**Background**

A moulder of plastic toys wants a robot for babies from twelve months, to be sold cheaply through supermarkets. It is an activity toy with no motor. The child turns its ears to change its face, presses its belly to hear it talk, poses its arms, legs and head, and slides two beads above its head. It will be chewed, dropped and pulled apart by the limbs.

**Goals**

- Four different faces, shown one at a time. Either ear changes them, with an audible click.
- Four spoken phrases of up to 4 s, started by a press of less than 7 N on the belly. One set of cells gives 1,000 phrases.
- Limbs stay where they are put. The robot sits, and stands on a surface tilted 10° in any direction.
- The head looks to both sides, but cannot be wound round.

**Constraints**

- 60,000 a year. Cost matters more than anything except safety.
- At most 340 mm high and 320 mm wide in any pose, and 450 g with its cells.
- Toy safety standards apply. Whatever a child can grasp bears a pull of 90 N for ten seconds, and hands and boots also bear 70 N crosswise. An ear takes a knock of 25 N with the head turned as far as it goes. The belly takes an adult's thumb at 50 N.
- Nothing that comes off without a tool may fit the small-parts cylinder (Ø31.7 × 57.1 mm). The cells can be reached only with a tool.
- Used indoors, dribbled on and wiped with a damp cloth.
- The tool room can afford side actions on three moulds at most. Assembly is by hand, by bench workers with screwdrivers and simple fixtures.

The designer's answer:

### What a pull does to a small robot

The forces are modest, but the levers are long:

- 90 N forward on the bead rod acts 109 mm above the neck: 9.8 N m.
- 70 N crosswise on a hand acts up to 81 mm from the shoulder: 5.7 N m.
- 70 N on a boot acts 88 mm below the hip: 6.2 N m.
- 25 N on an ear's end, 103 mm from the neck's axis, gives 2.6 N m on the neck's stops.

These loads size the joints. Play itself needs very little.

### Four faces behind one window

| Option | Size for a window of about 88 × 44 mm | Result |
|---|---|---|
| Flat disc with four pictures | A picture in each 90° sector reaches √(88² + 44²) = 98 mm from the centre, so Ø197 | Wider than the head, and needs an angle drive from the ears |
| Drum on the ears' axis | A quarter of Ø62 has a chord of 44 mm | Fits a head 137 wide and 70 deep |

The drum wins. Ears, hubs and drum turn as one, so there is no gearing. A 24-tooth wheel on each hub is also the flange that keeps the hub in the head. An acetal leaf drops into one wheel's teeth, six clicks to a face. Its free length is 20 mm and it lifts 2 mm, so the strain is 3 × 1.4 × 2 / (2 × 20²) = 1 %.

### Limbs that stay where they are put

A tight plastic fit would be cheapest. It needs an interference of about 0.1 mm, and moulded diameters scatter by as much, so some arms would flop and others jam. I run the limbs in loose plain seats and squeeze silicone rings in the joints: 0.45 mm at a shoulder and 0.55 mm at a hip, on a 2.5 mm cord.

| Axis | Needs | Gives (estimates, to be tested) |
|---|---|---|
| Shoulder, endless | 20 g at 80 mm: 0.016 N m | 0.1 N m |
| Hips, 93.5° forward | Body leaning 10°: 3.2 N × 90 mm × sin 10° = 0.05 N m for the pair; 0.1 N m on a 10° slope | 0.15 N m each |
| Wrist, ankle, endless | Only to feel firm | 0.01 and 0.03 N m |
| Neck, ±45° | To hold a direction | Leaf in nine notches |
| Ears, endless | To hold a face, yet turn for a baby | 0.02 to 0.06 N m, at most 2 N at a lobe |

At the ends of the neck's swing two lugs meet the chin. They work at a mean radius of 13.5 mm, so 2.6 N m puts 96 N on each.

### Neck and rod

The neck post is moulded in halves on the torso shells, and the head's halves close round its Ø20 groove. As a closed tube with a 1.6 mm wall the groove would see 9.8 N m / 394 mm³ = 25 MPa. It is split, so I expect nearer 40 MPa in places, against about 42 MPa for ABS. Two ribs therefore run from inside each half of the post down into the chest or back. Their relief isn't worked out yet.

The rod is 4.8 high and 7.6 deep. It runs down inside the horns to eyes round the head's upper screw tubes. Held at both horns, 78 mm apart, a straight rod would see 90 × 78 / 8 / 21.6 mm³ = 41 MPa, against about 60 for acetal, but 81 if its ends could turn. The bends and the horns' give must still be worked out, and the rod thickened if it yields.

### Hips that pry the torso open

A leg forced back against its stop is a crowbar: 6.2 N m over the 17 mm from hip to shell edge is about 360 N between the torso's halves. One screw between the legs leaves the outer corners free to open, so a screw stands outboard of each hip as well. That makes seven in the torso.

### Voice and cells

Three AAA cells in a row are 31.5 mm high, and only 26 mm is left between the speaker's seat and the hips. Three LR41 cells make a stack of Ø7.9 × 10.8 mm. A thousand phrases at about 15 mA for 4 s use 17 mAh, roughly half of what such cells are rated for. At 15 mA they give less, and each microampere asleep takes 9 mAh a year.

Button cells are dangerous to swallow, so a hook and a captive screw hold the door. The board sits behind the chest panel, the speaker and cells in the back. The voice chip, in an SOP-8 case, is soldered to the board's rear face; it stores 20 s, and four phrases take up to 16 s. Four leads join them through one plug, and none crosses a joint. Each is at least 170 mm long from the plug to the fork that pinches it, so the open halves can lie side by side.

### Materials and moulds

At 60,000 a year every plastic piece is moulded in its own colour, without paint. Only the drum is printed: each half takes two faces by pad, in ink that bears dribble and is safe to mouth.

| Pieces | Material and process | Why, and what it asks of the shape |
|---|---|---|
| Head, torso, panel, bezel, door, button, drum, wrists, collars, ear pins | ABS, injection moulded | Stiff and glossy, and can be cemented. Shell walls 1.6, most ribs 0.9 at their tips so that faces don't sink |
| Legs, hands, boots, ears, beads | PP, injection moulded | Tough when chewed, and springy for the boot's snap |
| Ear hubs | PA6, injection moulded | Wears well against acetal |
| Click leaves, rod, arms | Acetal, injection moulded | Springy and slippery, and strong enough for an arm of Ø12 |
| Key dome | Silicone, pressed | Key and return spring in one |
| Contacts | Phosphor bronze, stamped and nickel plated | Spring and solder tag in one strip |
| Board | FR4, etched and populated | Carries chip, lamps and key pattern |

Only the arm and leg need side actions, to core them. Drum halves differ only in their print, and wrist halves are identical; each pair shares one tool.

### Assembly and service

1. Close the wrists over arms and hands, and snap the boots to the legs through their collars.
2. Set panel, button and board in the torso front and screw the board down.
3. Lay in the limbs, connect the plug, and screw on the back.
4. Cement the printed drum halves round the two ears. Thread the beads on the rod.
5. Lay drum and rod in the head front and close the head round the neck with four screws.
6. Fit cells and door.

The owner changes cells with a screwdriver. Nothing else is meant for repair.

### Check against the brief

| Target | Verdict |
|---|---|
| Height 340 mm | Met: 307 with a bead on the top crest |
| Width 320 mm | Met: 275 with both hands out |
| 450 g | Estimated at 335 to 390 g; to be weighed |
| Four faces, clicking, from either ear | Met by the drum, with two faces printed on each half; the model shows it plain. The click's loudness to be tested |
| Head looks both ways, with stops | Met: ±45° |
| Four phrases, press below 7 N, 1,000 phrases | To be tested, once the phrases are in the chip. A miss calls for larger cells or a softer dome |
| Limbs hold, robot sits | Hips swing 93.5°; ring friction to be tested |
| Stands at 10° tilt | To be tested with the hips forward. Missed bolt upright: the heels end 20.8 mm behind the legs' axis, so it tips back at 7 to 8°. With the hips 6 to 10° forward I expect 10°. That takes up to 20.8 × tan 10° / tan 7° = 30 mm from heels to centre of mass; a body leaning 10° forward adds 0.05 N m / 4.4 N = 11 mm even at the full 450 g, which makes 32 mm. The buyer must be asked whether the hips may be set forward; if not, or if it still tips, the heels must reach 30 mm back |
| 90 N pulls | To be tested. The edges of the neck's plate and post may take a set: their stress must be worked out first, and the 0.9 mm plate thickened if it is too high |
| 70 N crosswise | To be tested, marginal at the hips. The arm's journal sees 5.7 N m / 173 mm³ = 33 MPa, and the arm a little more where its core ends. That is about PP's yield, and a PP arm would have to be Ø14, with larger shoulder and wrist joints. So the arm is acetal, which yields at about 60 MPa. The hip's 2 mm walls may take a set, and the torso's seam will gape while the load lasts. Neither is settled: walls and screws need a sum, and probably more thickness |
| 25 N on an ear | To be tested; the ear's rim round its pin is the weak spot, to be thickened if it gives |
| 50 N on the belly | Met: the button lands on the board, which sees about 34 MPa between its screws, against over 300 for FR4 |
| No small parts | Everything is trapped, snapped, cemented or screwed; to be confirmed by the pulls |
| Cells behind a tool | Met: a captive screw |
| Three moulds with side actions | Met: two |
| Dribble and damp cloth | To be tested: the seams aren't sealed, and the sound holes in the back lead straight to the speaker. If it suffers, a film must cover them |
| Toy safety standards | Not shown: besides the pulls, drop, torque, bite, sound level and migration are to be tested, and the cells must stay shut in |
| Low cost | Not costed: tools, parts and hand work must be priced before release |

The short heels and the Ø12 arms are my trade-offs for the figure's proportions. The heels cost the robot its stand bolt upright at 10°, which isn't settled, and the arms cost a dearer plastic.

design.py (build123d, millimetres) builds the pieces and their assembly, and ends with product, the parts list, where each made piece names the folder of its shop programs. Its other words: bodies: what moves as one, the first standing still; joins: how the copies of a body hold; joints: a tree, each at 0 in the pose drawn; after: joints that move first; holds_by: the pair that keeps a setting, or hand, or load; lifted: off the floor for this move; flexible: thin and springy; stops: copies that meet at the end of a range; springs: their two ends; cables: drawn only; order: each copy with the way it comes from, and how far; show: about six seconds of the product at work; slack: loose by nature, but captive; along: threaded on before the wire is fixed; bends: pressed aside as the other moves; yearly: how many are made in a year; spec: the ratings, loads, sizes and flows of such a product; turn: leaves its place by turning. Part 1 of 2:

FILE: design.py
"""Roby, a baby's activity robot: turning ears with a four-faced drum, a talking belly, posable limbs and two beads."""

from collections import namedtuple
from functools import cache
from math import cos, degrees, radians, sin, sqrt, tan

from build123d import *


CUT = Mode.SUBTRACT
SIDES = (-1, 1)
# An outline of four crowned sides: the half width and height of its corners, the height of its crowns, the bulge of its flanks.
Crowned = namedtuple("Crowned", "top_x top_y top_crown bulge low_x low_y low_crown top_r low_r")

# Axes, above the floor
DRUM_Z, SHOULDER_Z, CHEST_Z, HIP_Z = 228, 158.5, 144, 102
SHOULDER_X, HIP_X = 52, 27.5

NECK_TURN = 11.25
SHOULDER_TURN = (-113, 169)
WRIST_TURN = (-15, -99)
BOOT_TURN = (-84, 4)

# Moulding
WALL, RIM_WALL, DRAFT = 1.6, 2.0, 0.6
RIB, RIB_DRAFT = 0.9, 0.5  # at their tips; ribs stay thinner than the wall, so that the glossy faces don't sink
LIP_IN, LIP_W, LIP_H, LIP_PLAY = 1.05, 0.9, 1.0, 0.1

# Shoulders, wrists, hips and ankles run in plain seats and are held by O-rings of silicone, 40 Shore A
JOURNAL_PLAY, RING_CORD, RING_STRETCH = 0.3, 2.5, 0.5
SHOULDER_RING, SMALL_RING, ANKLE_RING = 12, 8.5, 9.5  # bores
SHOULDER_SQUEEZE, HIP_SQUEEZE = 0.45, 0.55  # about 0.1 N m at a shoulder and 0.15 N m at a hip
RAMP, RAMP_L, SEAT_CHAMFER = 0.6, 2.4, 0.5  # what leads a ring in as a shell closes across it

# Tapping screws of 2.5 and their bosses
SCREW_D, SCREW_L, SCREW_HEAD_D, SCREW_HEAD_H = 2.5, 8, 4.8, 2.0
SHELL_SCREW_L, DOOR_SCREW_L, WAIST_D, WAIST_L = 20, 12, 1.8, 7
PILOT_D, CLEAR_D, BOSS_D = 2, 2.8, 5
BOSS_Z, BOSS_SPIGOT = 4.4, 1.2  # a front shell's bosses end this far from the parting, in sockets of the rear shell's tubes
WELL_D, WELL_WALL, WELL_FLOOR = 6, 1, 1.6
TUBE_D = WELL_D + 2 * WELL_WALL

# Head. Shells lie with x across, y up and z out from the parting; the head's origin is on the drum's axis.
HEAD = Crowned(68.9, 41, 48.5, 2.4, 60, -40, -47.7, 24, 20)
HEAD_DEPTH, HEAD_DRAFT, HEAD_EDGE, HEAD_WIDEST = 35, 1.7, 11, 21
BROW_SCREWS, CHIN_SCREWS = [(s * 42, 36.6) for s in SIDES], [(s * 38.5, -35) for s in SIDES]
HEAD_SCREWS = BROW_SCREWS + CHIN_SCREWS
# The horn's sections: y, inner x, outer x, depth
HORN = [(40, 38.4, 54.2, 7.4), (48, 38.8, 52.2, 6.9), (56, 39.2, 49.5, 5.8), (61, 39.5, 47.2, 4.5), (64, 40.2, 45.3, 3), (65.3, 41.6, 43.6, 1.2)]
HORN_BLEND, HORN_WALL = 2, 1.8
SEAT_X, SEAT_HALF = 57.6, 14  # the drum's inner bearing plates

# Bezel
BEZEL = Crowned(55, 29.7, 33.4, 1.1, 47, -29.3, -32.4, 6, 6)
WINDOW = Crowned(46, 19.8, 23, 1.0, 39.8, -19.6, -22.5, 4, 4)
BEZEL_H, BEZEL_WALL, BEZEL_EDGE, BEZEL_DEPTH, WINDOW_DRAFT = 4, 1.4, 2.6, 16, 3
STUDS = [(s * x, y) for x, y in ((35, 26.8), (31, -26)) for s in SIDES]
STUD_D, STUD_HEAD_D, STUD_HEAD_H = 2.4, 4.2, 1.0

# Face drum, hubs, click leaf
DRUM_R, DRUM_END_R, DRUM_HALF, DRUM_WALL, DRUM_GAP = 31, 29, 50, 1.1, 1.1
DRUM_PINS, DRUM_PIN_Y = (-32, 32), 27.5
PIN_D, PIN_L, PIN_PLAY, PIN_BOSS_D = 2.2, 3, 0.15, 4.2
HUB_D, HUB_WALL, HUB_PLAY, HUB_END = 20, 1.5, 0.4, 74
PLUG_W, PLUG_R, PLUG_L, NOSE_W, NOSE_L, NOSE_WEB, KEY_PLAY = 21, 5.5, 4, 9.4, 20, 2, 0.25  # square keys
CATCH_W, CATCH_H, CATCH_Z = 3, 1.3, 1.6  # lugs on the plug, behind the drum's end wall
CLICKS, CLICK_TIP_R, CLICK_ROOT_R, CLICK_W = 24, 15, 13.3, 7
LEAF_L, LEAF_W, LEAF_T, LEAF_FOOT, LEAF_SET, LEAF_TAB_L = 22.5, 5.6, 1.4, 6, 0.3, 2.6
LEAF_NOSE_W, LEAF_NOSE_R, LEAF_NOSE_H = 3.2, 0.4, 2.6
WHEEL_X = DRUM_HALF + 0.2
LEAF_X = WHEEL_X + CLICK_W / 2 + 0.3
LEAF_REACH = LEAF_T + LEAF_NOSE_H - LEAF_SET  # from a tooth's root to the leaf's seat

# Ears
EAR_X, EAR_R, EAR_H, EAR_WALL = 70, 32.5, 31.7, 1.3
EAR_RIB, EAR_RIB_Z = 0.7, 8  # four ribs tie the socket to the valleys, so that a knock on the rim doesn't fold the crown
# Latitude, lobe radius, valley radius
EAR_ROWS = [(0, 8.5, 16), (14, 8.4, 15.5), (27, 8.1, 14), (40, 7.7, 12), (53, 7.2, 9), (65, 6.3, 6), (74, 5.2, 5), (80, 4, 4)]
EAR_TOP = EAR_H * sin(radians(EAR_ROWS[-1][0]))
TIP_D, TIP_H, TIP_SINK, TIP_SHANK, TIP_SHANK_R = 7, 3.4, 1.5, 5.2, 1.7  # square shank
TIP_X = EAR_X + EAR_TOP - TIP_SINK

# Wavy rod and beads
ROD_H, ROD_BEND, ROD_Y = 4.8, 6.5, 57.7
ROD_WAVE = [(0, 73.4), (14.1, 57.5), (26.1, 64.9), (35.5, ROD_Y), (45, ROD_Y)]
# The rod is deeper than high, and runs down inside the horns to eyes on the upper screws' tubes, so that it bears 90 N either way
ROD_DEPTH, ROD_KNEE, ROD_PLAY, EYE_D, EYE_T = 7.6, 5, 0.2, 11.8, 8
BEAD_D, BEAD_T, BEAD_BORE, BEAD_EDGE, BEAD_MOUTH_R = 27.5, 7.6, 15, 1.3, 3
BEAD_WALL, BEAD_FOOT_R, BEAD_HUB_SHORT = 2, 0.9, 1.4  # no way across the ring's section is as wide as the gap under the rod
BEADS, BEAD_SKEW = [(-9.3, 60.2, 40), (22.4, 59.5, 45)], 9  # x, y, lean

# Torso; its origin is the middle of the chest
TORSO_RIM = Crowned(37.5, 30.5, 35, 5.9, 50.2, -53, -61.5, 10, 13)
TORSO_FACE = Crowned(32.6, 29.3, 32.6, 1.5, 33.3, -45, -49, 8, 9)
# Share of the depth, and of the way from rim to face
TORSO_ROWS = [(0, 0), (0.12, 0.005), (0.25, 0.019), (0.5, 0.075), (0.7, 0.18), (0.85, 0.36), (0.94, 0.58), (0.985, 0.8), (1, 1)]
TORSO_DEPTH, TORSO_DRAFT = 27, 1.5
TORSO_SCREWS = [*[(s * x, y) for x, y in ((22, 25), (37, -6)) for s in SIDES], (0, -50)]
# A leg that is forced against its stop pries the halves apart, so a screw stands outboard of each hip too, in a recess of the back's corner
CORNER_X, CORNER_Y, CORNER_SEAT, CORNER_PILOT_L, CORNER_RECESS = 43, -48, 11, 18, 14
CORNER_SCREWS = [(s * CORNER_X, CORNER_Y) for s in SIDES]
SHOULDER_Y, HIP_Y = SHOULDER_Z - CHEST_Z, HIP_Z - CHEST_Z
SHOULDER_R, SHOULDER_ROOT_R, SHOULDER_ROOT_X, SHOULDER_BLEND = 13, 17, 28, 1.5
SHOULDER_WALL, HIP_WALL, HIP_ROOF, ROOT_PLATE_X, ROOT_PLATE_T = 2, 2, 1.4, 38.5, 1.3
SLOT_W, SLOT_WALL = 18.8, 1.2
NOTCH_W, NOTCH_DEPTH = 14.8, 2.5
NECK_Y, NECK_D, GROOVE_D, GROOVE_W, NECK_FLANGE_T = 44, 24, 20, 1.75, 5.5
NECK_SWING, NECK_CLICKS, NECK_TIP_R, NECK_ROOT_R = 45, 4, 16.5, 15.3  # clicks to each side, on the rim of the post's flange
LUG_R, LUG_ANGLE, LUG_TOP = 15, 10, 39.5  # two stops on the post, which turn in notches of the chin
NECK_BOX_X, NECK_BOX_Y, NECK_BOX_T, GUSSET_GAP = 7.8, 26.8, 1, 0.6  # the ribs under the post, and the room between the post and the chin's gussets

# Chest panel and what lies behind it
PANEL_W, PANEL_LOW, PANEL_CROWN, PANEL_CROWN_R, PANEL_CORNER = 62, -29.7, 30.5, 145, 7
PANEL_H, PANEL_WALL, PANEL_EDGE, TAB_TOP = 3.2, 1.6, 2.4, 32.3
GEAR_H, BIG_GEAR, SMALL_GEAR = 2.2, (15, 13.4, 10.2), (9, 9.1, 5.9)  # teeth, tip radius, root radius
LAMPS = [(sx * 14.5, sy * 15) for sx in SIDES for sy in SIDES]
BOLTS, BOLT_D, GEAR_HUB_D, GEAR_HUB_H = [(sx * 24.4, y) for sx in SIDES for y in (20.8, -23.5)], 4, 17, 0.4
LAMP_D, LAMP_FLANGE_D, LAMP_FLANGE_T, LAMP_H, LEAD_PITCH = 5, 5.8, 1, 8.6, 2.54
LAMP_HOLE, LAMP_TUBE_D, LAMP_POCKET_D = 5.2, 7.2, 9.8  # at the lamp's flange; the hole widens to 6 at the gear's face
BUTTON_D, BUTTON_H, BUTTON_WALL, SKIRT_D, BUTTON_PLAY, STROKE = 10, 5.8, 1.2, 15, 0.4, 1.4
KEY_D, KEY_H, KEY_CAP_D, KEY_GAP, KEY_SET, KEY_PIP_X, KEY_PIP_HOLE = 11, 4.8, 4.4, 1.3, 0.4, 4.7, 1.3
PILL_D, PILL_T = 3, 0.5
BOARD_W, BOARD_H, BOARD_R, BOARD_T, BOARD_TOP = 58, 42, 2, 1.6, 21.7
BOARD_SCREWS, BOARD_HOLE = [(s * 24.5, 0) for s in SIDES], 2.7
SOCKET_Y, SOCKET_PITCH, SOCKET_OFFSET = -14, 2, -0.55  # JST PH, four ways
CHIP_Y = 10  # the voice chip, on the board's rear face
PANEL_TOP = TORSO_DEPTH + PANEL_H
BUTTON_SEAT = PANEL_TOP + GEAR_H - PANEL_WALL
LAMP_SEAT = BOARD_TOP + LAMP_FLANGE_T + 0.15

# Back
SPEAKER_Y, SPEAKER_D, SPEAKER_H, SPEAKER_SEAT = 10, 27, 5, 24.2
CELL_Y, CELL_Z, CELL_D, CELL_H, CELLS = -19, 21.2, 7.9, 3.6, 3  # IEC LR41
BAY_HALF, BAY_WALL, BAY_END_WALL, CRADLE_D, POCKET_X, POCKET_Z = 8.6, 1.4, 1.9, 8.2, 4.8, 10.8
SCOOP_W, SCOOP_L, SCOOP_Z = 12, 20, 20  # room for a fingertip on each side of the cells
MARK_X, MARK_Y, MARK_L, MARK_W, MARK_DEPTH = 12.5, 7, 4.4, 1, 0.4
DOOR_W, DOOR_H, DOOR_T, DOOR_PLAY, HOOK_W, HOOK_L, HOOK_T = 45, 22, 1.6, 0.25, 7, 2, 1.2
DOOR_SCREW_X, DOOR_WELL_D, DOOR_WELL_Z = 17.8, 8, 23.5
CONTACT_W, CONTACT_T, CONTACT_BEND, CONTACT_SET, CONTACT_GRIP = 5, 0.3, 0.6, 0.9, 0.15  # the set presses three of the thinnest cells with 0.8 N
CONTACT_TAG_Z, CONTACT_HOLE, CONTACT_HOLE_AT, CONTACT_BARB, CONTACT_BARB_L = 4, 1.5, 1.8, 0.4, 1.8
FORK_X, FORK_Y, FORK_Z, FORK_SLOT, FORK_DEPTH, LEAD_D = 21, 1, 15, 1, 4, 1.2  # a fork's slot pinches the insulation
DOOR_Z = TORSO_DEPTH - DOOR_T
DOOR_SCREW_Z = TORSO_DEPTH - SCREW_HEAD_H - 0.2
CONTACT_BARB_Z = DOOR_Z - BAY_WALL - 0.2

# Arms, wrists and hands
ARM_D, ARM_START, ARM_BEND_R, ARM_BEND, ARM_END, CUFF_D = 12, 3, 21, 54, 14, 14.6
ROOT_D, ROOT_L, ROOT_FLANGE_D, ROOT_FLANGE_T, TAIL_CHAMFER = SHOULDER_RING + RING_STRETCH, 16.5, 19, 2.4, 0.5  # the tail reaches well past its plate
ROOT_FLANGE_X = SHOULDER_WALL + RING_CORD - SHOULDER_SQUEEZE + 0.1
ARM_CORE_W, ARM_CORE_H, ARM_CORE_L, ARM_CORE_TIP, ARM_SLIDES = 3.6, 5.2, 42, 5, 48
ROOT_PIN_D, ROOT_PIN_X, ROOT_PIN_L = 2.4, -1, 5
JOURNAL_POCKET, TAIL_POCKET = (5.6, 4.2), (7, 2.4)  # width and web
WRIST_R, WRIST_T, WRIST_EDGE, WRIST_DOME_D = 14.4, 15, 1.3, 8
WRIST_FACE, WRIST_WALL, TONGUE_T, TONGUE_H = 1.2, 2.2, 1, 1.5
PIVOT_D, WRIST_NECK_X, WRIST_RIB_X, TAIL_END = SMALL_RING + 0.3, 6.8, 9.9, 14  # a wrist's neck and a hip's pins take the same ring
WRIST_MID = WRIST_R * cos(radians(36))
HAND_X, HAND_R, HAND_T, HAND_WEB, HAND_RIM, HAND_NOTCH_W, HAND_NOTCH_L = 48, 29, 4.2, 2.2, 4, 9, 12
TANG_X, TANG_Y, TANG_W, TANG_L, TANG_PIN_D = 17.4, 3.4, 15.6, 7.5, 2.8

# Legs, collars and boots
LEG_D, BARREL_D = 15.6, 16.4
HIP_PIN_L, HIP_BORE, HIP_BORE_X, HIP_PLAY, HIP_GROOVE_D = 3.6, 5, 6.2, 0.3, 14.7
LEG_BORE, SPIGOT_D, SOCKET_L, SOCKET_D, GLAND_L = 8.6, 14.2, 14, 18.2, 3.2
STEM_D, STEM_BORE, RING_STOP_D, BARB, BARB_L, BARB_PLAY = ANKLE_RING + RING_STRETCH, 6.2, 12.6, 1, 4, 0.3
FINGER_L, FINGER_T, FINGER_GAP = 10.5, 1.4, 1.6  # the boot's four fingers, which close over the leg's barb
COLLAR_D, COLLAR_END_D, COLLAR_H, COLLAR_MOUTH, COLLAR_SEAM = 32.2, 25.6, 20.2, 21, 0.2
COLLAR_BORE, COLLAR_WEB = 23, 1.6
BOOT_H, BOOT_WALL, WELT, WELT_H, LACE_H = 37.3, 1.4, 0.9, 1.4, 0.7
ANKLE_Z = BOOT_H - BOOT_WALL + SOCKET_L  # the top of the boot's socket
# The foot's sections: z, toe y and radius, heel y and radius, the wall's slope
BOOT_ROWS = [(0, -32.3, 22.7, 0, 19.9, 0), (4, -32.3, 22.5, 0, 19.7, 2), (9, -32.3, 22.2, 0, 19.3, 4), (15, -32.3, 21.6, -0.3, 18.4, 12),
             (21, -32.2, 19.9, -1.5, 16.2, 27), (26, -32, 16.6, -5, 12, 43), (30, -31.6, 11.7, -14, 7.5, 60),
             (32.3, -31.3, 5.9, -23.5, 3.6, 76), (33, -31.1, 2.3, -27.5, 1.5, 88)]
BOOT_CUFF = [(17.1, 14), (16.8, 20), (16.3, 26), (15, 32.5), (12.9, BOOT_H)]
LAPEL_T, LAPEL_TOP, LAPEL_R, LAPEL_GAP = 0.4, 35, 3.5, 1
LACES = [(-19.5, 15), (-24.5, 14), (-30, 11), (-36, 10)]  # y, length
BOW_X, BOW_Y, BOW_D = 9.5, -19.5, 8.4


# Outlines and plain bodies

def crowned(shape, inset=0):
    top_x, top_y, top_crown, bulge, low_x, low_y, low_crown, top_r, low_r = shape
    flank = ((top_x + low_x) / 2 + bulge, (top_y + low_y) / 2)
    sides = [[(-top_x, top_y), (0, top_crown), (top_x, top_y)], [(-low_x, low_y), (0, low_crown), (low_x, low_y)],
             *[[(s * x, y) for x, y in ((top_x, top_y), flank, (low_x, low_y))] for s in SIDES]]
    with BuildSketch() as outline:
        for k, points in enumerate(sides):
            arc = Edge.make_three_point_arc(*points)
            with Locations(Pos(arc.arc_center) * Rot(0, 0, 45)):
                Circle(arc.radius - inset, mode=Mode.INTERSECT if k else Mode.ADD)
        fillet(outline.vertices().sort_by(Axis.Y)[-2:], top_r - inset)
        fillet(outline.vertices().sort_by(Axis.Y)[:2], low_r - inset)
    return outline.sketch


def grown(outline, by):
    """The outline moved outward, facing up."""
    wire = outline.face().outer_wire()
    face = Face(wire.offset_2d(by, Kind.INTERSECTION) if by else wire)
    return face if face.normal_at().Z > 0 else -face


def pad(width, height, x=0, y=0, r=0, turn=0):
    with BuildSketch() as outline:
        with Locations((x, y)):
            RectangleRounded(width, height, r, turn) if r else Rectangle(width, height, turn)
    return outline.sketch


def drafted(outline, tip, root, angle=DRAFT):
    """A prism that has this outline at z = tip and widens toward z = root."""
    ends = ((tip, 0), (root, abs(root - tip) * tan(radians(angle))))
    return Solid.make_loft([(Pos(0, 0, z) * grown(outline, by)).outer_wire() for z, by in ends], ruled=True)


def post(d, tip, root, at=(0, 0), angle=DRAFT):
    """A round boss or core pin of diameter d at z = tip, which widens toward z = root."""
    plane, length = Plane((*at, tip), z_dir=(0, 0, root - tip)), abs(root - tip)
    return Solid.make_cone(d / 2, d / 2 + length * tan(radians(angle)), length, plane) if angle else Solid.make_cylinder(d / 2, length, plane)


def bar(d, start, end):
    way = Vector(end) - Vector(start)
    return Solid.make_cylinder(d / 2, way.length, Plane(start, z_dir=way))


def block(x0, x1, y0, y1, z0, z1):
    return Solid.make_box(abs(x1 - x0), abs(y1 - y0), abs(z1 - z0), Plane((min(x0, x1), min(y0, y1), min(z0, z1))))


def both_sides(shape):
    return [shape, shape.mirror(Plane.YZ)]


def lip(shape, gaps, groove=False):
    """The tongue on a rear shell's rim, or its groove in the front shell; both stop at the gaps (x, y, width, height)."""
    play = LIP_PLAY * groove
    with BuildPart() as ring:
        with BuildSketch():
            add(crowned(shape, LIP_IN - play))
            add(crowned(shape, LIP_IN + LIP_W + 4 * play), mode=CUT)
            for x, y, width, height in gaps:
                with Locations((x, y)):
                    Rectangle(width - 6 * play, height - 6 * play, mode=CUT)
        extrude(amount=LIP_H + 2 * play, dir=(0, 0, 1 if groove else -1))
    return ring.part


def rib(length, tip, root, x=0, y=0, turn=0, width=RIB):
    """A thin rib, along x unless it is turned."""
    return drafted(pad(length, width, x, y, turn=turn), tip, root, RIB_DRAFT)


def wedge(r, turn, half_angle, low, high):
    """A sector about the y axis, turned from +x toward +z."""
    with BuildPart() as body:
        with BuildSketch():
            Polygon((0, low), (r, low), (r, high), (0, high), align=None)
        revolve(axis=Axis((0, 0, 0), (0, -1, 0)), revolution_arc=2 * half_angle)
    return Rot(0, half_angle - turn, 0) * body.part


def blended(root, branches, radius):
    """A half shell's outside with its horns or shoulders, and a fillet where they meet."""
    with BuildPart() as body:
        add(root)
        add(branches)
        fillet([edge for edge in body.edges(Select.NEW) if (edge @ 0.5).Z > 0.01], radius)
    return body.part


def pilot(at, mouth, floor):
    """A cored hole for a tapping screw, countersunk at its mouth."""
    down = 1 if floor > mouth else -1
    return [post(PILOT_D - 2 * (abs(floor - mouth) - 1) * tan(radians(DRAFT)), floor, mouth, at), post(PILOT_D - 0.1, mouth + 0.4 * down, mouth, at, 42)]


def shell_boss(at, depth):
    return post(BOSS_D, BOSS_Z, depth, at, RIB_DRAFT)


def shell_boss_holes(screws, depth):
    """Each is stepped: first a guide for the screw, then its pilot, which is cored down to the wall."""
    thread = BOSS_Z + SHELL_SCREW_L - SCREW_L
    return [hole for at in screws for hole in (post(CLEAR_D, thread, BOSS_Z, at), *pilot(at, thread, depth - WALL - 0.2))]


def ties(screws, depth, tip, reach=12):
    """A rib from each boss to the wall above or below it."""
    return [rib(reach, tip, depth, x, y + reach / 2 * (1 if y > 0 else -1), 90) for x, y in screws]


def screw_well(at, depth, wall=0):
    """The sunk hole that a shell screw goes down; with a wall, the tube round it, down to the front shell's boss."""
    floor = WELL_FLOOR * (1 - wall / WELL_WALL) - BOSS_Z
    return post(WELL_D + 2 * wall, floor, depth + 1, at)


def tube_end(at):
    """What of a screw's tube stands past the parting, with the socket for the front shell's boss."""
    end = -BOSS_Z - BOSS_SPIGOT
    with BuildPart() as tube:
        add(post(TUBE_D - 2 * BOSS_SPIGOT * tan(radians(DRAFT)), end, 0, at))
        add([post(BOSS_D + 0.2, -BOSS_Z, end, at, 0), post(BOSS_D + 0.2, end + 0.5, end, at, 40), post(CLEAR_D, 0, end, at, 0)], mode=CUT)
    return tube.part


# Head

HEAD_GAPS = [(0, -47, 36, 10), *[(s * 46, 45, 19, 14) for s in SIDES], *[(s * 67, 0, 10, 34) for s in SIDES]]
EYE_REST = (EYE_T + ROD_PLAY) / 2
NECK_PLATE_Y, NECK_RIB_X = CHEST_Z + NECK_Y + 0.3 + RIB / 2 - DRUM_Z, LUG_R + 0.8
# The click leaves' seats in the head rear: for the ears, and for the neck
LEAVES = [Pos(LEAF_X, 0, CLICK_ROOT_R + LEAF_REACH),
          Pos(0, CHEST_Z + NECK_Y + GROOVE_W + NECK_FLANGE_T / 2 + 0.2 - DRUM_Z, NECK_ROOT_R + LEAF_REACH) * Rot(0, 0, -90)]


@cache
def head_body(inset=0):
    with BuildPart() as body:
        rim = inset * RIM_WALL / WALL
        extrude(crowned(HEAD, rim), HEAD_DEPTH - inset, taper=HEAD_DRAFT - degrees((rim - inset) / (HEAD_DEPTH - HEAD_EDGE)))
        fillet(body.edges().group_by(Axis.Z)[-1], HEAD_EDGE - inset)
    return body.part


@cache
def horn(inset=0):
    with BuildPart() as body:
        for y, inner, outer, depth in HORN[:-2] if inset else HORN:
            with BuildSketch(Plane.XZ.offset(-y)):
                with Locations(((inner + outer) / 2, 0)):
                    Ellipse((outer - inner) / 2 - inset, depth - inset)
                split(bisect_by=Plane.XZ, keep=Keep.BOTTOM)
        loft()
    return body.part


@cache
def rod_bar(play=0):
    """The rod without its eyes."""
    half = [*ROD_WAVE, BROW_SCREWS[1]]
    with BuildPart() as body:
        with BuildLine() as wave:
            FilletPolyline(*[(-x, y) for x, y in half[:0:-1]], *half, radius=[ROD_KNEE, *(2 * len(ROD_WAVE) - 3) * [ROD_BEND], ROD_KNEE])
        with BuildSketch(Plane(wave.line @ 0, x_dir=(0, 0, 1), z_dir=wave.line % 0)):
            SlotOverall(ROD_DEPTH + play, ROD_H + play)
        sweep(path=wave.line)
    return body.part


def head_seats(extra=0):
    """The seats on the head's parting: hubs, rod and neck, and the notches that the neck's stops turn in."""
    chin, (eye_x, eye_y) = (HEAD.low_crown - 1, NECK_PLATE_Y - 3), BROW_SCREWS[1]
    return [*both_sides(bar(HUB_D + HUB_PLAY + extra, (SEAT_X - 1, 0, 0), (EAR_X - 1, 0, 0))),
            *both_sides(rod_bar(ROD_PLAY + extra) & block(eye_x - 5, eye_x + 8, eye_y + EYE_D / 2, ROD_Y + ROD_H, -ROD_DEPTH, ROD_DEPTH)),
            bar(NECK_D + JOURNAL_PLAY + extra, (0, chin[0], 0), (0, chin[1], 0)),
            *[wedge(LUG_R + (JOURNAL_PLAY + extra) / 2, turn, NECK_SWING + LUG_ANGLE + 2 * extra, *chin) for turn in (0, 180)]]


def head_shell(inside):
    """Wall, horns, bearing plates and seats, with the given bosses left standing inside."""
    box_x, (eye_x, eye_y) = SEAT_X + 10, BROW_SCREWS[1]
    with BuildPart() as plates:
        add(both_sides(rib(2 * SEAT_HALF, 0, HEAD_DEPTH, SEAT_X + RIB / 2, 0, 90)))
        add([rib(20, 0, HEAD_DEPTH, s * box_x, t * (SEAT_HALF - RIB / 2)) for s in SIDES for t in SIDES])
        add(rib(2 * NECK_RIB_X + RIB, 0, HEAD_DEPTH, 0, NECK_PLATE_Y))
        add(both_sides(rib(10, 0, HEAD_DEPTH, NECK_RIB_X, NECK_PLATE_Y + RIB / 2 - 5, 90)))
        add(rib(NECK_PLATE_Y - HEAD.low_crown, NECK_D / 2 + GUSSET_GAP, HEAD_DEPTH, 0, (NECK_PLATE_Y + HEAD.low_crown) / 2, 90))  # ties the neck's plate to the chin
        add(both_sides(rib(8, EYE_REST, HEAD_DEPTH, eye_x, eye_y + TUBE_D / 2 + 4.3, 90)))  # the rod's eye lies between these
    with BuildPart() as room:
        add(head_body(WALL))
        add(both_sides(horn(HORN_WALL)))
        add(plates.part, mode=CUT)
        add(inside, mode=CUT)
    with BuildPart() as shell:
        add(blended(head_body(), both_sides(horn()), HORN_BLEND))
        add(room.part, mode=CUT)
        add(head_seats(), mode=CUT)
        add(bar(GROOVE_D + JOURNAL_PLAY, (0, NECK_PLATE_Y - 2, 0), (0, NECK_PLATE_Y + 2, 0)), mode=CUT)
    return shell.part


def make_head_front():
    with BuildPart() as part:
        add(head_shell([*[shell_boss(at, HEAD_DEPTH) for at in HEAD_SCREWS], *ties(HEAD_SCREWS, HEAD_DEPTH, BOSS_Z + BOSS_SPIGOT + 0.3)]))
        add(shell_boss_holes(HEAD_SCREWS, HEAD_DEPTH), mode=CUT)
        with BuildSketch(Plane.XY.offset(HEAD_DEPTH)):
            add(crowned(WINDOW, -BEZEL_WALL - 0.2))
            with Locations(*STUDS):
                Circle(STUD_D / 2 + 0.15)
        extrude(amount=-WALL - 0.5, mode=CUT)
        add(lip(HEAD, HEAD_GAPS, groove=True), mode=CUT)
    return part.part


def leaf_mount(seat):
    """A click leaf is screwed to a boss, and clocked by the end of a rib."""
    height, length = HEAD_DEPTH - seat.position.Z, LEAF_FOOT + LEAF_TAB_L / 2
    with BuildPart() as mount:
        add(rib(length, -LEAF_T, height, 0, LEAF_L + length / 2, 90))
        add(block(-LEAF_W, LEAF_W, 0, LEAF_L + length - LEAF_TAB_L, -2 * LEAF_T, 0), mode=CUT)
        add(post(BOSS_D, 0, height, (0, LEAF_L)))
    return seat * mount.part


def make_head_rear():
    inside = [*[screw_well(at, HEAD_DEPTH, WELL_WALL) for at in HEAD_SCREWS], *ties(HEAD_SCREWS, HEAD_DEPTH, EYE_REST), *map(leaf_mount, LEAVES)]
    with BuildPart() as part:
        add(head_shell(inside))
        add([tube_end(at) for at in HEAD_SCREWS])
        add([screw_well(at, HEAD_DEPTH) for at in HEAD_SCREWS], mode=CUT)
        add([seat * hole for seat in LEAVES for hole in pilot((0, LEAF_L), 0, HEAD_DEPTH - WALL - 0.8 - seat.position.Z)], mode=CUT)
        add(lip(HEAD, HEAD_GAPS))
    return part.part


def drum_body(inset=0):
    """Half the barrel, about x."""
    half, end_r = DRUM_HALF + 1, DRUM_END_R - inset
    with BuildPart() as body:
        with BuildSketch():
            with BuildLine():
                Polyline((half, end_r), (half, 0), (-half, 0), (-half, end_r))
                ThreePointArc((-half, end_r), (0, DRUM_R - inset), (half, end_r))
            make_face()
        revolve(axis=Axis.X, revolution_arc=180)
        extrude(pad(2 * (DRUM_HALF - inset), 3 * DRUM_R), DRUM_R + 2, taper=DRAFT, mode=Mode.INTERSECT)
    return body.part


def bezel_throat(wall=0):
    """The window's funnel; with a wall, the sleeve round it. The bezel's z = 0 lies on the head's face."""
    with BuildPart() as funnel:
        extrude(crowned(WINDOW, -wall - 0.3), BEZEL_H + BEZEL_DEPTH + 1, taper=WINDOW_DRAFT)
    return Pos(0, 0, BEZEL_H + 1) * funnel.part.mirror(Plane.XY)


def make_bezel(staked=True):
    roof = BEZEL_H - BEZEL_WALL
    with BuildPart() as channel:
        extrude(crowned(BEZEL, BEZEL_WALL + 0.1), roof, taper=20)
        add(bezel_throat(BEZEL_WALL), mode=CUT)
    with BuildPart() as sleeve:
        add(bezel_throat(BEZEL_WALL))
        add(bezel_throat(), mode=CUT)
        split(bisect_by=Plane.XY, keep=Keep.BOTTOM)
        with Locations((0, 0, -HEAD_DEPTH)):
            add(drum_body(-DRUM_GAP), mode=CUT)
        split(bisect_by=Plane.XY.offset(3 - BEZEL_DEPTH))
    with BuildPart() as part:
        extrude(crowned(BEZEL), BEZEL_H, taper=6)
        add(bezel_throat(), mode=CUT)
        fillet(part.faces().sort_by(Axis.Z)[-1].edges(), BEZEL_EDGE)
        add(sleeve.part)
        add(channel.part, mode=CUT)
        tail = 0 if staked else STUD_HEAD_H * (STUD_HEAD_D / STUD_D) ** 2
        add([post(STUD_D - 0.02 * tail, -WALL - tail, roof, at) for at in STUDS])
        if staked:
            add([post(STUD_HEAD_D, -WALL - STUD_HEAD_H, -WALL, at, 0) for at in STUDS])
    return part.part


def drum_key(extra=0):
    return Plane.YZ.offset(-EAR_X) * Solid.extrude(pad(PLUG_W + KEY_PLAY + extra, PLUG_W + KEY_PLAY + extra, r=PLUG_R, turn=45).face(), (0, 0, 2 * EAR_X))


def make_drum_half():
    with BuildPart() as room:
        add(drum_body(DRUM_WALL))
        add([post(PIN_BOSS_D, 0, DRUM_R, (x, s * DRUM_PIN_Y)) for x in DRUM_PINS for s in SIDES], mode=CUT)
    with BuildPart() as part:
        add(drum_body())
        add(room.part, mode=CUT)
        add(drum_key(), mode=CUT)
        for x in DRUM_PINS:
            add(post(PIN_D, -PIN_L, 0, (x, DRUM_PIN_Y), 0))
            add(post(PIN_D + PIN_PLAY / 2, 2 * PIN_L, 0, (x, -DRUM_PIN_Y)), mode=CUT)
        chamfer(part.edges().group_by(Axis.Z)[0], 0.3)
    return part.part


def catch_windows(inward=0):
    """The openings in the click wheel's web that the plug's lugs are moulded through; with inward, the pins that form them."""
    width = CATCH_H + 0.1 + inward
    window = drafted(pad(width, CATCH_W + 0.2, (PLUG_W + width) / 2 + 0.05 - inward), -CATCH_Z - 0.7 if inward else 0, HUB_WALL + 0.1, 2)
    return [Rot(0, 0, 90 * k) * window for k in range(4)]


def make_ear_hub():
    """Along z from the click wheel's inner face: square plug for the drum, click wheel, journal, square nose for the ear."""
    end, nose = HUB_END - WHEEL_X, NOSE_W - 2 * NOSE_L * tan(radians(DRAFT))
    with BuildPart() as part:
        with BuildSketch():
            Polygon(*[Vector(CLICK_TIP_R if k % 2 else CLICK_ROOT_R, 0).rotate(Axis.Z, 180 * k / CLICKS) for k in range(2 * CLICKS)], align=None)
        extrude(amount=CLICK_W)
        add(drafted(pad(PLUG_W - 0.1, PLUG_W - 0.1, r=PLUG_R), -PLUG_L, 0))
        add(post(HUB_D - 0.3, end, CLICK_W))
        add(drafted(pad(nose, nose, r=1, turn=45), end + NOSE_L, end))
        chamfer(part.faces().sort_by(Axis.Z)[0].edges() + part.faces().sort_by(Axis.Z)[-1].edges(), 0.5)
        with BuildSketch(Plane.XY.offset(-CATCH_Z)):
            for turn in (0, 90):
                Rectangle(PLUG_W + 2 * CATCH_H, CATCH_W, turn)
        extrude(amount=-HUB_WALL)
        add(post(HUB_D - 0.3 - 2 * HUB_WALL, end - HUB_WALL, -PLUG_L), mode=CUT)
        with BuildSketch(Plane.XY.offset(CLICK_W)):  # groove that cores the wheel
            Circle(CLICK_ROOT_R - 1)
            Circle(HUB_D / 2 + 0.1, mode=CUT)
        extrude(amount=HUB_WALL - CLICK_W, taper=1.5, mode=CUT)
        add(catch_windows(), mode=CUT)
        add(post(WELL_D, end + NOSE_L - NOSE_WEB, 0), mode=CUT)
        add(post(CLEAR_D, end + NOSE_L, 0, angle=0), mode=CUT)
    return part.part


def make_click_leaf():
    """The nose lies at the origin and points to -z; the foot's back is at z = 0. The nose is sharper than a valley, so it falls off each crest and strikes."""
    tab = LEAF_L + LEAF_FOOT
    with BuildPart() as part:
        with BuildSketch():
            add(pad(LEAF_W, tab + LEAF_W, 0, tab / 2, 1))
            with Locations((0, LEAF_L)):
                Circle(CLEAR_D / 2, mode=CUT)
            with Locations((0, tab)):
                Rectangle(RIB + 0.2, LEAF_TAB_L + 0.3, mode=CUT)
        extrude(amount=-LEAF_T)
        with BuildSketch(Plane.YZ):
            with BuildLine():
                crest = LEAF_NOSE_R - LEAF_T - LEAF_NOSE_H
                tip = CenterArc((0, crest), LEAF_NOSE_R, 210, 120)
                Polyline(tip @ 1, (LEAF_NOSE_W / 2, -LEAF_T), (-LEAF_NOSE_W / 2, -LEAF_T), tip @ 0)
            make_face()
        extrude(amount=LEAF_W / 2 - 1, both=True)
    return part.part


@cache
def ear_body(inset=0):
    """A dome of four round lobes."""
    with BuildPart() as body:
        for latitude, lobe, valley in EAR_ROWS:
            up, out = sin(radians(latitude)), cos(radians(latitude))
            height = (EAR_H - inset) * up
            reach = (EAR_R - inset) * out - 0.6 * up * out
            lobe, valley = lobe - inset * out, valley + inset * out
            centre = reach - lobe
            k = (centre + sqrt(2 * (lobe + valley) ** 2 - centre ** 2)) / 2
            x, y = centre + (k - centre) * lobe / (lobe + valley), k * lobe / (lobe + valley)
            low = k - valley / sqrt(2)
            with BuildSketch(Plane.XY.offset(height)):
                with BuildLine():
                    for quarter in range(4):
                        turned = lambda *p: Vector(p).rotate(Axis.Z, 90 * quarter)
                        ThreePointArc(turned(x, -y), turned(reach, 0), turned(x, y))
                        ThreePointArc(turned(x, y), turned(low, low), turned(y, x))
                make_face()
        loft()
    return body.part


def make_ear():
    mouth, floor, socket = HUB_END - EAR_X, EAR_TOP - TIP_SINK - 1.8, NOSE_W + KEY_PLAY
    shrink = 2 * (floor - mouth) * tan(radians(DRAFT))
    with BuildPart() as room:
        add(ear_body(EAR_WALL))
        add(drafted(pad(socket + 2.2, socket + 2.2, r=2, turn=45), mouth, EAR_H), mode=CUT)
        add([rib(2 * EAR_R, EAR_RIB_Z, EAR_H, turn=turn, width=EAR_RIB) for turn in (45, -45)], mode=CUT)
    with BuildPart() as part:
        add(ear_body())
        add(room.part, mode=CUT)
        add(drafted(pad(socket - shrink, socket - shrink, r=0.7, turn=45), floor, mouth), mode=CUT)
        add(drafted(pad(TIP_SHANK + KEY_PLAY, TIP_SHANK + KEY_PLAY, r=TIP_SHANK_R, turn=45), EAR_TOP - TIP_SINK + 0.1, floor - 0.1), mode=CUT)
        add(post(TIP_D + KEY_PLAY, EAR_TOP - TIP_SINK, EAR_H, angle=2), mode=CUT)
    return part.part


def make_ear_pin():
    """Along z from under its head. A screw from inside the hub draws its shank onto the hub's nose, and the head keeps the ear on."""
    shank = TIP_X - HUB_END - NOSE_L
    with BuildPart() as part:
        with BuildSketch(Plane.XZ) as profile:
            Polygon((0, 0), (TIP_D / 2, 0), (TIP_D / 2 - 0.1, TIP_H - 0.4), (0, TIP_H), align=None)
            fillet(profile.vertices().sort_by(Axis.Y)[-2], 1.8)
        revolve(axis=Axis.Z)
        add(drafted(pad(TIP_SHANK - 0.1, TIP_SHANK - 0.1, r=TIP_SHANK_R, turn=45), -shank, 0))
        add(pilot((0, 0), -shank, SCREW_L - NOSE_WEB + 1.2 - shank), mode=CUT)
    return part.part


def make_rod():
    with BuildPart() as eye:
        with Locations(BROW_SCREWS[1]):
            Cylinder(EYE_D / 2, EYE_T)
        fillet(eye.edges().filter_by(GeomType.CIRCLE), 0.8)
    with BuildPart() as part:
        add(rod_bar())
        add(both_sides(eye.part))
        add([post(TUBE_D + JOURNAL_PLAY, 0, s * EYE_T, at, 1) for at in BROW_SCREWS for s in SIDES], mode=CUT)
    return part.part


def make_bead():
    """Plain on top, and cored by a ring groove underneath."""
    r, bore, half = BEAD_D / 2, BEAD_BORE / 2, BEAD_T / 2
    hub, roof = BEAD_HUB_SHORT - half, half - BEAD_WALL
    with BuildPart() as part:
        with BuildSketch(Plane.XZ) as profile:
            Polygon((bore, hub), (bore + BEAD_WALL, hub), (bore + BEAD_WALL + 0.1, roof), (r - BEAD_WALL - 0.1, roof),
                    (r - BEAD_WALL, -half), (r, -half), (r - 0.1, half), (bore + 0.1, half), align=None)
            mouth, edge = profile.vertices().group_by(Axis.Y)[-1].sort_by(Axis.X)
            fillet(profile.vertices().filter_by_position(Axis.Y, -half, hub), BEAD_FOOT_R)
            fillet(profile.vertices().sort_by_distance(mouth)[0], BEAD_MOUTH_R)
            fillet(profile.vertices().sort_by_distance(edge)[0], BEAD_EDGE)
        revolve(axis=Axis.Z)
    return part.part


# Torso

TORSO_GAPS = [(0, 35, 30, 10), *[(s * 42, 15, 30, 38) for s in SIDES], *[(s * HIP_X, -58, 26, 16) for s in SIDES]]


@cache
def torso_body(inset=0):
    with BuildPart() as body:
        for rise, way in TORSO_ROWS:
            z = rise * (TORSO_DEPTH - inset)
            with BuildSketch(Plane.XY.offset(z)):
                add(crowned([a + (b - a) * way for a, b in zip(TORSO_RIM, TORSO_FACE)], inset * (RIM_WALL / WALL - 0.55 * rise ** 2) + z * tan(radians(TORSO_DRAFT))))
        loft()
    return body.part


@cache
def shoulder(inset=0):
    face = SHOULDER_X - inset * SHOULDER_WALL / WALL
    with BuildPart() as body:
        with BuildSketch() as profile:
            with Locations((0, SHOULDER_Y)):
                Polygon((SHOULDER_ROOT_X, 0), (face + 0.3, 0), (face - 0.35, SHOULDER_R - 0.8 * inset), (SHOULDER_ROOT_X, SHOULDER_ROOT_R - inset), align=None)
            fillet(profile.vertices().sort_by(Axis.X)[-2], 1.2 - inset / 3)
        revolve(axis=Axis((0, SHOULDER_Y, 0), (1, 0, 0)), revolution_arc=180)
    return body.part


def lead_in(seat_d):
    """What is cut from a wall whose face, x = 0, squeezes a ring: a ramp along the parting, and a cone round the seat."""
    with BuildPart() as cut:
        with BuildSketch(Plane.XZ):
            Polygon((-0.3, 0), (RAMP, 0), (-0.3, RAMP_L * (1 + 0.3 / RAMP)), align=None)
        extrude(amount=seat_d / 2 + RING_CORD + 0.3, both=True)
        add(Plane.YZ * post(seat_d, SEAT_CHAMFER, -0.3, angle=55))
    return cut.part


def root_box():
    """Behind a shoulder: the plate that carries the arm's tail, and the rib that ties its lower edge to the wall."""
    reach, low = SHOULDER_X - ROOT_PLATE_X, SHOULDER_Y - SHOULDER_R
    with BuildPart() as box:
        add(rib(2 * SHOULDER_ROOT_R, 0, TORSO_DEPTH, ROOT_PLATE_X, low + SHOULDER_ROOT_R - ROOT_PLATE_T / 2, 90, ROOT_PLATE_T))
        add(rib(reach, 0, TORSO_DEPTH, ROOT_PLATE_X + (reach - ROOT_PLATE_T) / 2, low, 0, ROOT_PLATE_T))
    return box.part

@cache
def neck_post(inset=0):
    """Post, groove for the head's plate, and hollow flange; the flat faces are shallow cones, for draft."""
    r, groove, flange = NECK_D / 2 - inset, GROOVE_D / 2 - inset, NECK_ROOT_R - inset if inset else NECK_TIP_R
    low, under, top = NECK_Y - inset, NECK_Y + GROOVE_W + inset, NECK_Y + GROOVE_W + NECK_FLANGE_T - inset
    with BuildPart() as body:
        with BuildSketch():
            Polygon((0, 28), (r, 28), (r, low), (groove, low + 0.15), (groove, under - 0.3), (flange, under), (flange, top), (0, top + 0.6), align=None)
        revolve(axis=Axis((0, 0, 0), (0, -1, 0)), revolution_arc=180)
    return body.part


def neck_box():
    """Two ribs that run down from inside the post, and the floor that joins them; they carry a pull on the head into chest and back."""
    top = NECK_Y - WALL / 2
    with BuildPart() as box:
        add(both_sides(rib(top - NECK_BOX_Y, 0, TORSO_DEPTH, NECK_BOX_X, (top + NECK_BOX_Y) / 2, 90, NECK_BOX_T)))
        add(rib(2 * NECK_BOX_X + NECK_BOX_T, 0, TORSO_DEPTH, 0, NECK_BOX_Y, width=NECK_BOX_T))
    return box.part


def neck_notches():
    """The valleys in the flange's rim that the neck's click leaf falls into."""
    pitch, under = NECK_SWING / NECK_CLICKS, NECK_Y + GROOVE_W
    flank = Vector(0, NECK_TIP_R).rotate(Axis.Z, pitch / 2 - 0.3) - Vector(0, NECK_ROOT_R)
    with BuildPart() as notches:
        with BuildSketch(Plane.XZ.offset(0.3 - under)):
            for k in range(-NECK_CLICKS, NECK_CLICKS + 1):
                corners = [(0, 0), (1.5 * flank.X, 1.5 * flank.Y), (-1.5 * flank.X, 1.5 * flank.Y)][::1 if flank.X > 0 else -1]
                Polygon(*[Vector(x, NECK_ROOT_R + y).rotate(Axis.Z, k * pitch) for x, y in corners], align=None)
        extrude(amount=-NECK_FLANGE_T - 1)
    return notches.part


def hip_arches(extra=0):
    """The openings that the legs swing in."""
    with BuildSketch() as outline:
        with Locations((HIP_X, HIP_Y)):
            Circle((SLOT_W + extra) / 2)
            Rectangle(SLOT_W + extra, 25, align=(Align.CENTER, Align.MAX))
    return both_sides(drafted(outline.sketch, TORSO_DEPTH + 1, 0))


def hip_box():
    """The walls beside a hip's barrel, which carry its pins, and the thinner roof over it."""
    pocket = pad(SLOT_W + 0.1, 50, HIP_X, HIP_Y + SLOT_W / 2 - 24.8, 1.5)
    with BuildPart() as walls:
        add(drafted(Pos(0, HIP_ROOF - HIP_WALL) * grown(pocket, HIP_WALL), 0, TORSO_DEPTH + 1, RIB_DRAFT))
        add(drafted(pocket, TORSO_DEPTH + 1, 0), mode=CUT)
    return walls.part


def corner_bosses():
    """Outboard of each hip: a boss that ends on the parting, and the rib that ties it to the hip's wall."""
    reach = CORNER_X - HIP_X - (SLOT_W + HIP_WALL) / 2
    return [*[post(BOSS_D, 0, TORSO_DEPTH, at, RIB_DRAFT) for at in CORNER_SCREWS], *both_sides(rib(reach, 0, TORSO_DEPTH, CORNER_X - reach / 2, CORNER_Y))]


def corner_recesses(wall=0):
    """Where the corner screws' heads lie, open to the side and below; with a wall, the box round them."""
    size, shift = CORNER_RECESS + 2 * wall, (CORNER_RECESS - WELL_D) / 2
    return both_sides(drafted(pad(size, size, CORNER_X + shift, CORNER_Y - shift, WELL_D / 2 + wall), CORNER_SEAT - wall, TORSO_DEPTH + 1))


HIP_FACE = SLOT_W / 2 + 0.3  # from a leg's middle to the wall that its rings bear on, with that wall's draft


def torso_seats(extra=0):
    """The half-round seats of arms and legs."""
    reach = SLOT_W / 2 + HIP_PIN_L
    return [*both_sides(bar(ROOT_D + JOURNAL_PLAY + extra, (ROOT_PLATE_X - 2, SHOULDER_Y, 0), (SHOULDER_X + 2, SHOULDER_Y, 0))),
            *both_sides(bar(PIVOT_D + JOURNAL_PLAY + extra, (HIP_X - reach, HIP_Y, 0), (HIP_X + reach, HIP_Y, 0)))]


def torso_shell(inside):
    """Wall, shoulders and neck post, with the given walls and bosses left standing inside."""
    ramps = [Pos(SHOULDER_X - SHOULDER_WALL - 0.1, SHOULDER_Y) * lead_in(ROOT_D + JOURNAL_PLAY),
             *[Pos(HIP_X + s * HIP_FACE, HIP_Y) * Rot(0, 0, 90 - 90 * s) * lead_in(PIVOT_D + JOURNAL_PLAY) for s in SIDES]]
    with BuildPart() as room:
        add(torso_body(WALL))
        add(both_sides(shoulder(WALL)))
        add(neck_post(WALL))
        add(neck_box(), mode=CUT)
        add(both_sides(root_box()), mode=CUT)
        add(both_sides(hip_box()), mode=CUT)
        add(corner_bosses(), mode=CUT)
        add(inside, mode=CUT)
    with BuildPart() as shell:
        add(blended(torso_body(), both_sides(shoulder()), SHOULDER_BLEND))
        add(neck_post())
        add(both_sides(wedge(LUG_R, LUG_ANGLE / 2, LUG_ANGLE / 2, TORSO_RIM.top_crown - WALL, LUG_TOP)))
        add(room.part, mode=CUT)
        add(torso_seats(), mode=CUT)
        add([side for ramp in ramps for side in both_sides(ramp)], mode=CUT)
    return shell.part


def tab_notch(wall=0):
    return block(-NOTCH_W / 2 - wall, NOTCH_W / 2 + wall, PANEL_CROWN - 0.6 - wall, 40, TORSO_DEPTH - NOTCH_DEPTH - wall, 30)


def make_torso_front():
    inside = [tab_notch(SLOT_WALL), *[shell_boss(at, TORSO_DEPTH) for at in TORSO_SCREWS],
              *[post(BOSS_D + 3, BOARD_TOP, TORSO_DEPTH, at) for at in BOARD_SCREWS]]
    with BuildPart() as part:
        add(torso_shell(inside))
        add(hip_arches(), mode=CUT)
        add(tab_notch(), mode=CUT)
        add(drafted(pad(39, 40, r=4), TORSO_DEPTH + 1, BOARD_TOP), mode=CUT)  # for lamps, button and sound
        add([post(BOSS_D + 0.3, BOARD_TOP, TORSO_DEPTH + 1, at) for at in BOARD_SCREWS], mode=CUT)
        add(shell_boss_holes(TORSO_SCREWS, TORSO_DEPTH), mode=CUT)
        add([hole for at in CORNER_SCREWS for hole in pilot(at, 0, CORNER_PILOT_L)], mode=CUT)
        add(lip(TORSO_RIM, TORSO_GAPS, groove=True), mode=CUT)
    return part.part


def cell_bay(wall=0):
    """Door recess, finger scoop, the cells' cradle, a pocket for each contact and the screw's well; with a wall, the box round them."""
    half, r, axis = BAY_HALF + wall * BAY_END_WALL / BAY_WALL, CRADLE_D / 2 + wall, CELL_Z + (CRADLE_D - CELL_D) / 2
    with BuildPart() as trough:
        with BuildSketch(Plane.YZ):
            with BuildLine():
                ThreePointArc((-r, axis), (0, axis - r), (r, axis))
                Polyline((r, axis), (r + 0.1, TORSO_DEPTH), (-r - 0.1, TORSO_DEPTH), (-r, axis))
            make_face()
        extrude(amount=2 * half, both=True)
        add(both_sides(drafted(pad(half, CONTACT_W + 0.4 + 2 * wall, POCKET_X - wall + half / 2), POCKET_Z - wall, TORSO_DEPTH)))
        add(drafted(pad(2 * half - 0.25, 4 * r), POCKET_Z - wall, TORSO_DEPTH, RIB_DRAFT), mode=Mode.INTERSECT)
    return [drafted(pad(DOOR_W + 2 * (DOOR_PLAY + wall), DOOR_H + 2 * (DOOR_PLAY + wall), 0, CELL_Y, 2 + wall), DOOR_Z - wall, TORSO_DEPTH + 1, 2),
            drafted(pad(SCOOP_W + 2 * wall, SCOOP_L + 2 * wall, 0, CELL_Y, 3 + wall), SCOOP_Z - wall, TORSO_DEPTH, 2),
            Pos(0, CELL_Y) * trough.part, post(DOOR_WELL_D + 0.4 + 2 * wall, DOOR_WELL_Z - wall, TORSO_DEPTH, (DOOR_SCREW_X, CELL_Y))]


def leg_notch(extra=0):
    """Behind each leg: its stop when the toy stands."""
    r = SLOT_W / 2 - 0.2
    return both_sides(bar(2 * r + extra, (HIP_X, HIP_Y - 8, LEG_D / 2 - r), (HIP_X, HIP_Y - 24, LEG_D / 2 - r)))


def hook_slot():
    edge = -DOOR_W / 2 - DOOR_PLAY
    return block(edge - HOOK_L - 1.5, edge + 3.5, CELL_Y - HOOK_W / 2 - 0.3, CELL_Y + HOOK_W / 2 + 0.3, DOOR_Z - 3, TORSO_DEPTH - WALL)


def make_torso_rear():
    door_screw, thread = (DOOR_SCREW_X, CELL_Y), DOOR_SCREW_Z - WAIST_L + 0.2
    inside = [*cell_bay(BAY_WALL), *[screw_well(at, TORSO_DEPTH, WELL_WALL) for at in TORSO_SCREWS], *corner_recesses(WALL),
              post(BOSS_D + 0.4, DOOR_SCREW_Z - DOOR_SCREW_L - 2, DOOR_Z, door_screw), post(SPEAKER_D + 2.7, SPEAKER_SEAT - 3, TORSO_DEPTH, (0, SPEAKER_Y)),
              *both_sides(rib(6, FORK_Z, TORSO_DEPTH, FORK_X, FORK_Y, width=1.2))]
    slot_x = BAY_HALF + BAY_END_WALL
    with BuildPart() as part:
        add(torso_shell(inside))
        add([tube_end(at) for at in TORSO_SCREWS])
        add([screw_well(at, TORSO_DEPTH) for at in TORSO_SCREWS], mode=CUT)
        add([*corner_recesses(), *[post(CLEAR_D, CORNER_SEAT, 0, at) for at in CORNER_SCREWS]], mode=CUT)
        add(neck_notches(), mode=CUT)
        add(leg_notch(), mode=CUT)
        # Forks that pinch the leads, so that no pull reaches a solder joint
        add(both_sides(drafted(pad(FORK_SLOT, 4, FORK_X, FORK_Y), FORK_Z + FORK_DEPTH, FORK_Z - 1)), mode=CUT)
        add(both_sides(drafted(pad(FORK_SLOT, 4, FORK_X, FORK_Y), FORK_Z + 1, FORK_Z - 0.1, 30)), mode=CUT)
        # Speaker seat and sound holes
        add(post(SPEAKER_D + 0.3, SPEAKER_SEAT, SPEAKER_SEAT - 4, (0, SPEAKER_Y)), mode=CUT)
        add(post(SPEAKER_D - 2.5, TORSO_DEPTH - WALL, SPEAKER_SEAT, (0, SPEAKER_Y)), mode=CUT)
        with BuildSketch(Plane.XY.offset(TORSO_DEPTH)):
            with Locations((0, SPEAKER_Y)):
                Circle(1)
                for r, count in ((4.5, 6), (9, 12)):
                    with PolarLocations(r, count):
                        Circle(1)
        extrude(amount=-WALL - 0.5, mode=CUT)
        # Cell bay
        add(cell_bay(), mode=CUT)
        # The door's screw backs out of its pilot into the wider part above it
        add([post(CLEAR_D, thread, DOOR_Z, door_screw), *pilot(door_screw, thread, DOOR_SCREW_Z - DOOR_SCREW_L - 0.8)], mode=CUT)
        # A saddle and a slot for each contact, and the slot for the door's hook
        y0, y1 = CELL_Y - CONTACT_W / 2 - 0.1, CELL_Y + CONTACT_W / 2 + 0.1
        add(both_sides(block(BAY_HALF - 1, slot_x + 1.2, y0, y1, DOOR_Z - 1, DOOR_Z)), mode=CUT)
        add(both_sides(block(slot_x, slot_x + 1.2, y0, y1, DOOR_Z - 2, DOOR_Z)), mode=CUT)
        add(hook_slot(), mode=CUT)
        add(block(-DOOR_W / 2 - DOOR_PLAY, -DOOR_W / 2 - DOOR_PLAY + 3.5, CELL_Y - HOOK_W / 2 - 0.3, CELL_Y + HOOK_W / 2 + 0.3, DOOR_Z - 1, DOOR_Z), mode=CUT)
        with BuildSketch(Plane.XY.offset(DOOR_Z)):  # plus and minus, which show the way the cells go in
            with Locations(*[(s * MARK_X, CELL_Y + MARK_Y) for s in SIDES]):
                Rectangle(MARK_L, MARK_W)
            with Locations((-MARK_X, CELL_Y + MARK_Y)):
                Rectangle(MARK_W, MARK_L)
        extrude(amount=-MARK_DEPTH, mode=CUT)
        add(lip(TORSO_RIM, TORSO_GAPS))
    return part.part


def panel_outline(inset=0):
    with BuildSketch() as outline:
        with Locations((0, PANEL_LOW + inset)):
            Rectangle(PANEL_W - 2 * inset, 2 * PANEL_W, align=(Align.CENTER, Align.MIN))
        with Locations((0, PANEL_CROWN - PANEL_CROWN_R)):
            Circle(PANEL_CROWN_R - inset, mode=Mode.INTERSECT)
        fillet(outline.vertices(), PANEL_CORNER - inset)
    return outline.sketch


def gear_outline(teeth, tip, root):
    flank = lambda k, r, half: Vector(-half, r).rotate(Axis.Z, 360 * k / teeth)
    with BuildSketch() as outline:
        Polygon(*[flank(k, r, half) for k in range(teeth) for r, half in ((root, -1.55), (tip, -0.7), (tip, 0.7), (root, 1.55))], align=None)
        fillet(outline.vertices(), 0.45)
    return outline.sketch


def make_chest_panel():
    """Built in the torso front's frame. The gears are fixed relief."""
    roof, face = PANEL_TOP - PANEL_WALL, PANEL_TOP + GEAR_H
    with BuildPart() as part:
        extrude(Pos(0, 0, TORSO_DEPTH) * panel_outline(), PANEL_H, taper=4)
        fillet(part.edges().group_by(Axis.Z)[-1], PANEL_EDGE)
        extrude(Pos(0, 0, TORSO_DEPTH) * panel_outline(PANEL_WALL), roof - TORSO_DEPTH, taper=20, mode=CUT)
        add(drafted(pad(NOTCH_W - 0.5, 2.1, 0, TAB_TOP - 1.15), TORSO_DEPTH - NOTCH_DEPTH + 0.1, TORSO_DEPTH + 0.6, 1))
        with BuildSketch(Plane.XY.offset(PANEL_TOP)):
            add(gear_outline(*BIG_GEAR))
            with Locations(*LAMPS):
                add(gear_outline(*SMALL_GEAR))
        extrude(amount=GEAR_H)
        add(post(GEAR_HUB_D - 2, face + GEAR_HUB_H, face, angle=68))
        with BuildSketch(Plane.XY.offset(PANEL_TOP)):
            with Locations(*BOLTS):
                RegularPolygon(BOLT_D / 2, 6, rotation=30)
        extrude(amount=0.7, taper=15)
        # Button guide, the tubes that hold the lamps' flanges down on the board, and board bosses
        add(post(SKIRT_D + BUTTON_PLAY + 2.2, BOARD_TOP + 0.2, roof))
        add(post(SKIRT_D + BUTTON_PLAY - 0.1, BUTTON_SEAT, BOARD_TOP), mode=CUT)
        add(post(BUTTON_D + BUTTON_PLAY, face + 1, BOARD_TOP, angle=0), mode=CUT)
        add([post(LAMP_POCKET_D, face - PANEL_WALL, roof, at, 3) for at in LAMPS], mode=CUT)
        add([post(LAMP_TUBE_D, LAMP_SEAT, face - 1, at, 2) for at in LAMPS])
        add([post(LAMP_HOLE, LAMP_SEAT, face, at, 2.4) for at in LAMPS], mode=CUT)
        add([post(BOSS_D, BOARD_TOP + 0.15, roof, at) for at in BOARD_SCREWS])
        add([hole for at in BOARD_SCREWS for hole in pilot(at, BOARD_TOP + 0.15, roof + 0.5)], mode=CUT)
    return part.part


def make_button():
    """z = 0 is the shoulder that lies against the panel."""
    r, skirt, low = BUTTON_D / 2, SKIRT_D / 2, BOARD_TOP + STROKE - BUTTON_SEAT
    stem_end, neck = BOARD_TOP + KEY_H - KEY_SET - BUTTON_SEAT, BUTTON_H - 4
    with BuildPart() as part:
        with BuildSketch(Plane.XZ):
            with BuildLine():
                Polyline((r - 0.05, neck), (r, 0), (skirt - 0.1, 0), (skirt, low), (skirt - BUTTON_WALL + 0.05, low), (skirt - BUTTON_WALL - 0.05, -BUTTON_WALL),
                         (r - BUTTON_WALL, -BUTTON_WALL), (r - BUTTON_WALL - 0.05, neck))
                RadiusArc((r - BUTTON_WALL - 0.05, neck), (1.2, BUTTON_H - BUTTON_WALL - 0.15), -3.9)
                Polyline((1.2, BUTTON_H - BUTTON_WALL - 0.15), (1.1, stem_end), (0, stem_end), (0, BUTTON_H))  # stem
                TangentArc((0, BUTTON_H), (r - 0.05, neck), tangent=(1, 0))
            make_face()
        revolve(axis=Axis.Z)
    return part.part


def make_key_dome():
    """Silicone key and the button's return spring; it is moulded onto the carbon pill under its plunger."""
    r, cap = KEY_D / 2, KEY_CAP_D / 2
    with BuildPart() as part:
        with BuildSketch(Plane.XZ):
            Polygon((0, KEY_GAP + PILL_T), (cap - 0.6, KEY_GAP + PILL_T), (cap - 0.5, 2.7), (cap - 0.1, 2.7), (r - 1.7, 0.8), (r - 1.6, 0), (r, 0), (r - 0.05, 1),
                    (r - 1.2, 1), (cap + 0.1, 3.3), (cap, KEY_H), (0, KEY_H), align=None)
        revolve(axis=Axis.Z)
        add(block(-0.5, 0.5, -r, r, 0, 0.3), mode=CUT)  # air vents
        add([post(KEY_PIP_HOLE - 0.1, -BOARD_T, 0, (s * KEY_PIP_X, 0), 0) for s in SIDES])
    return part.part
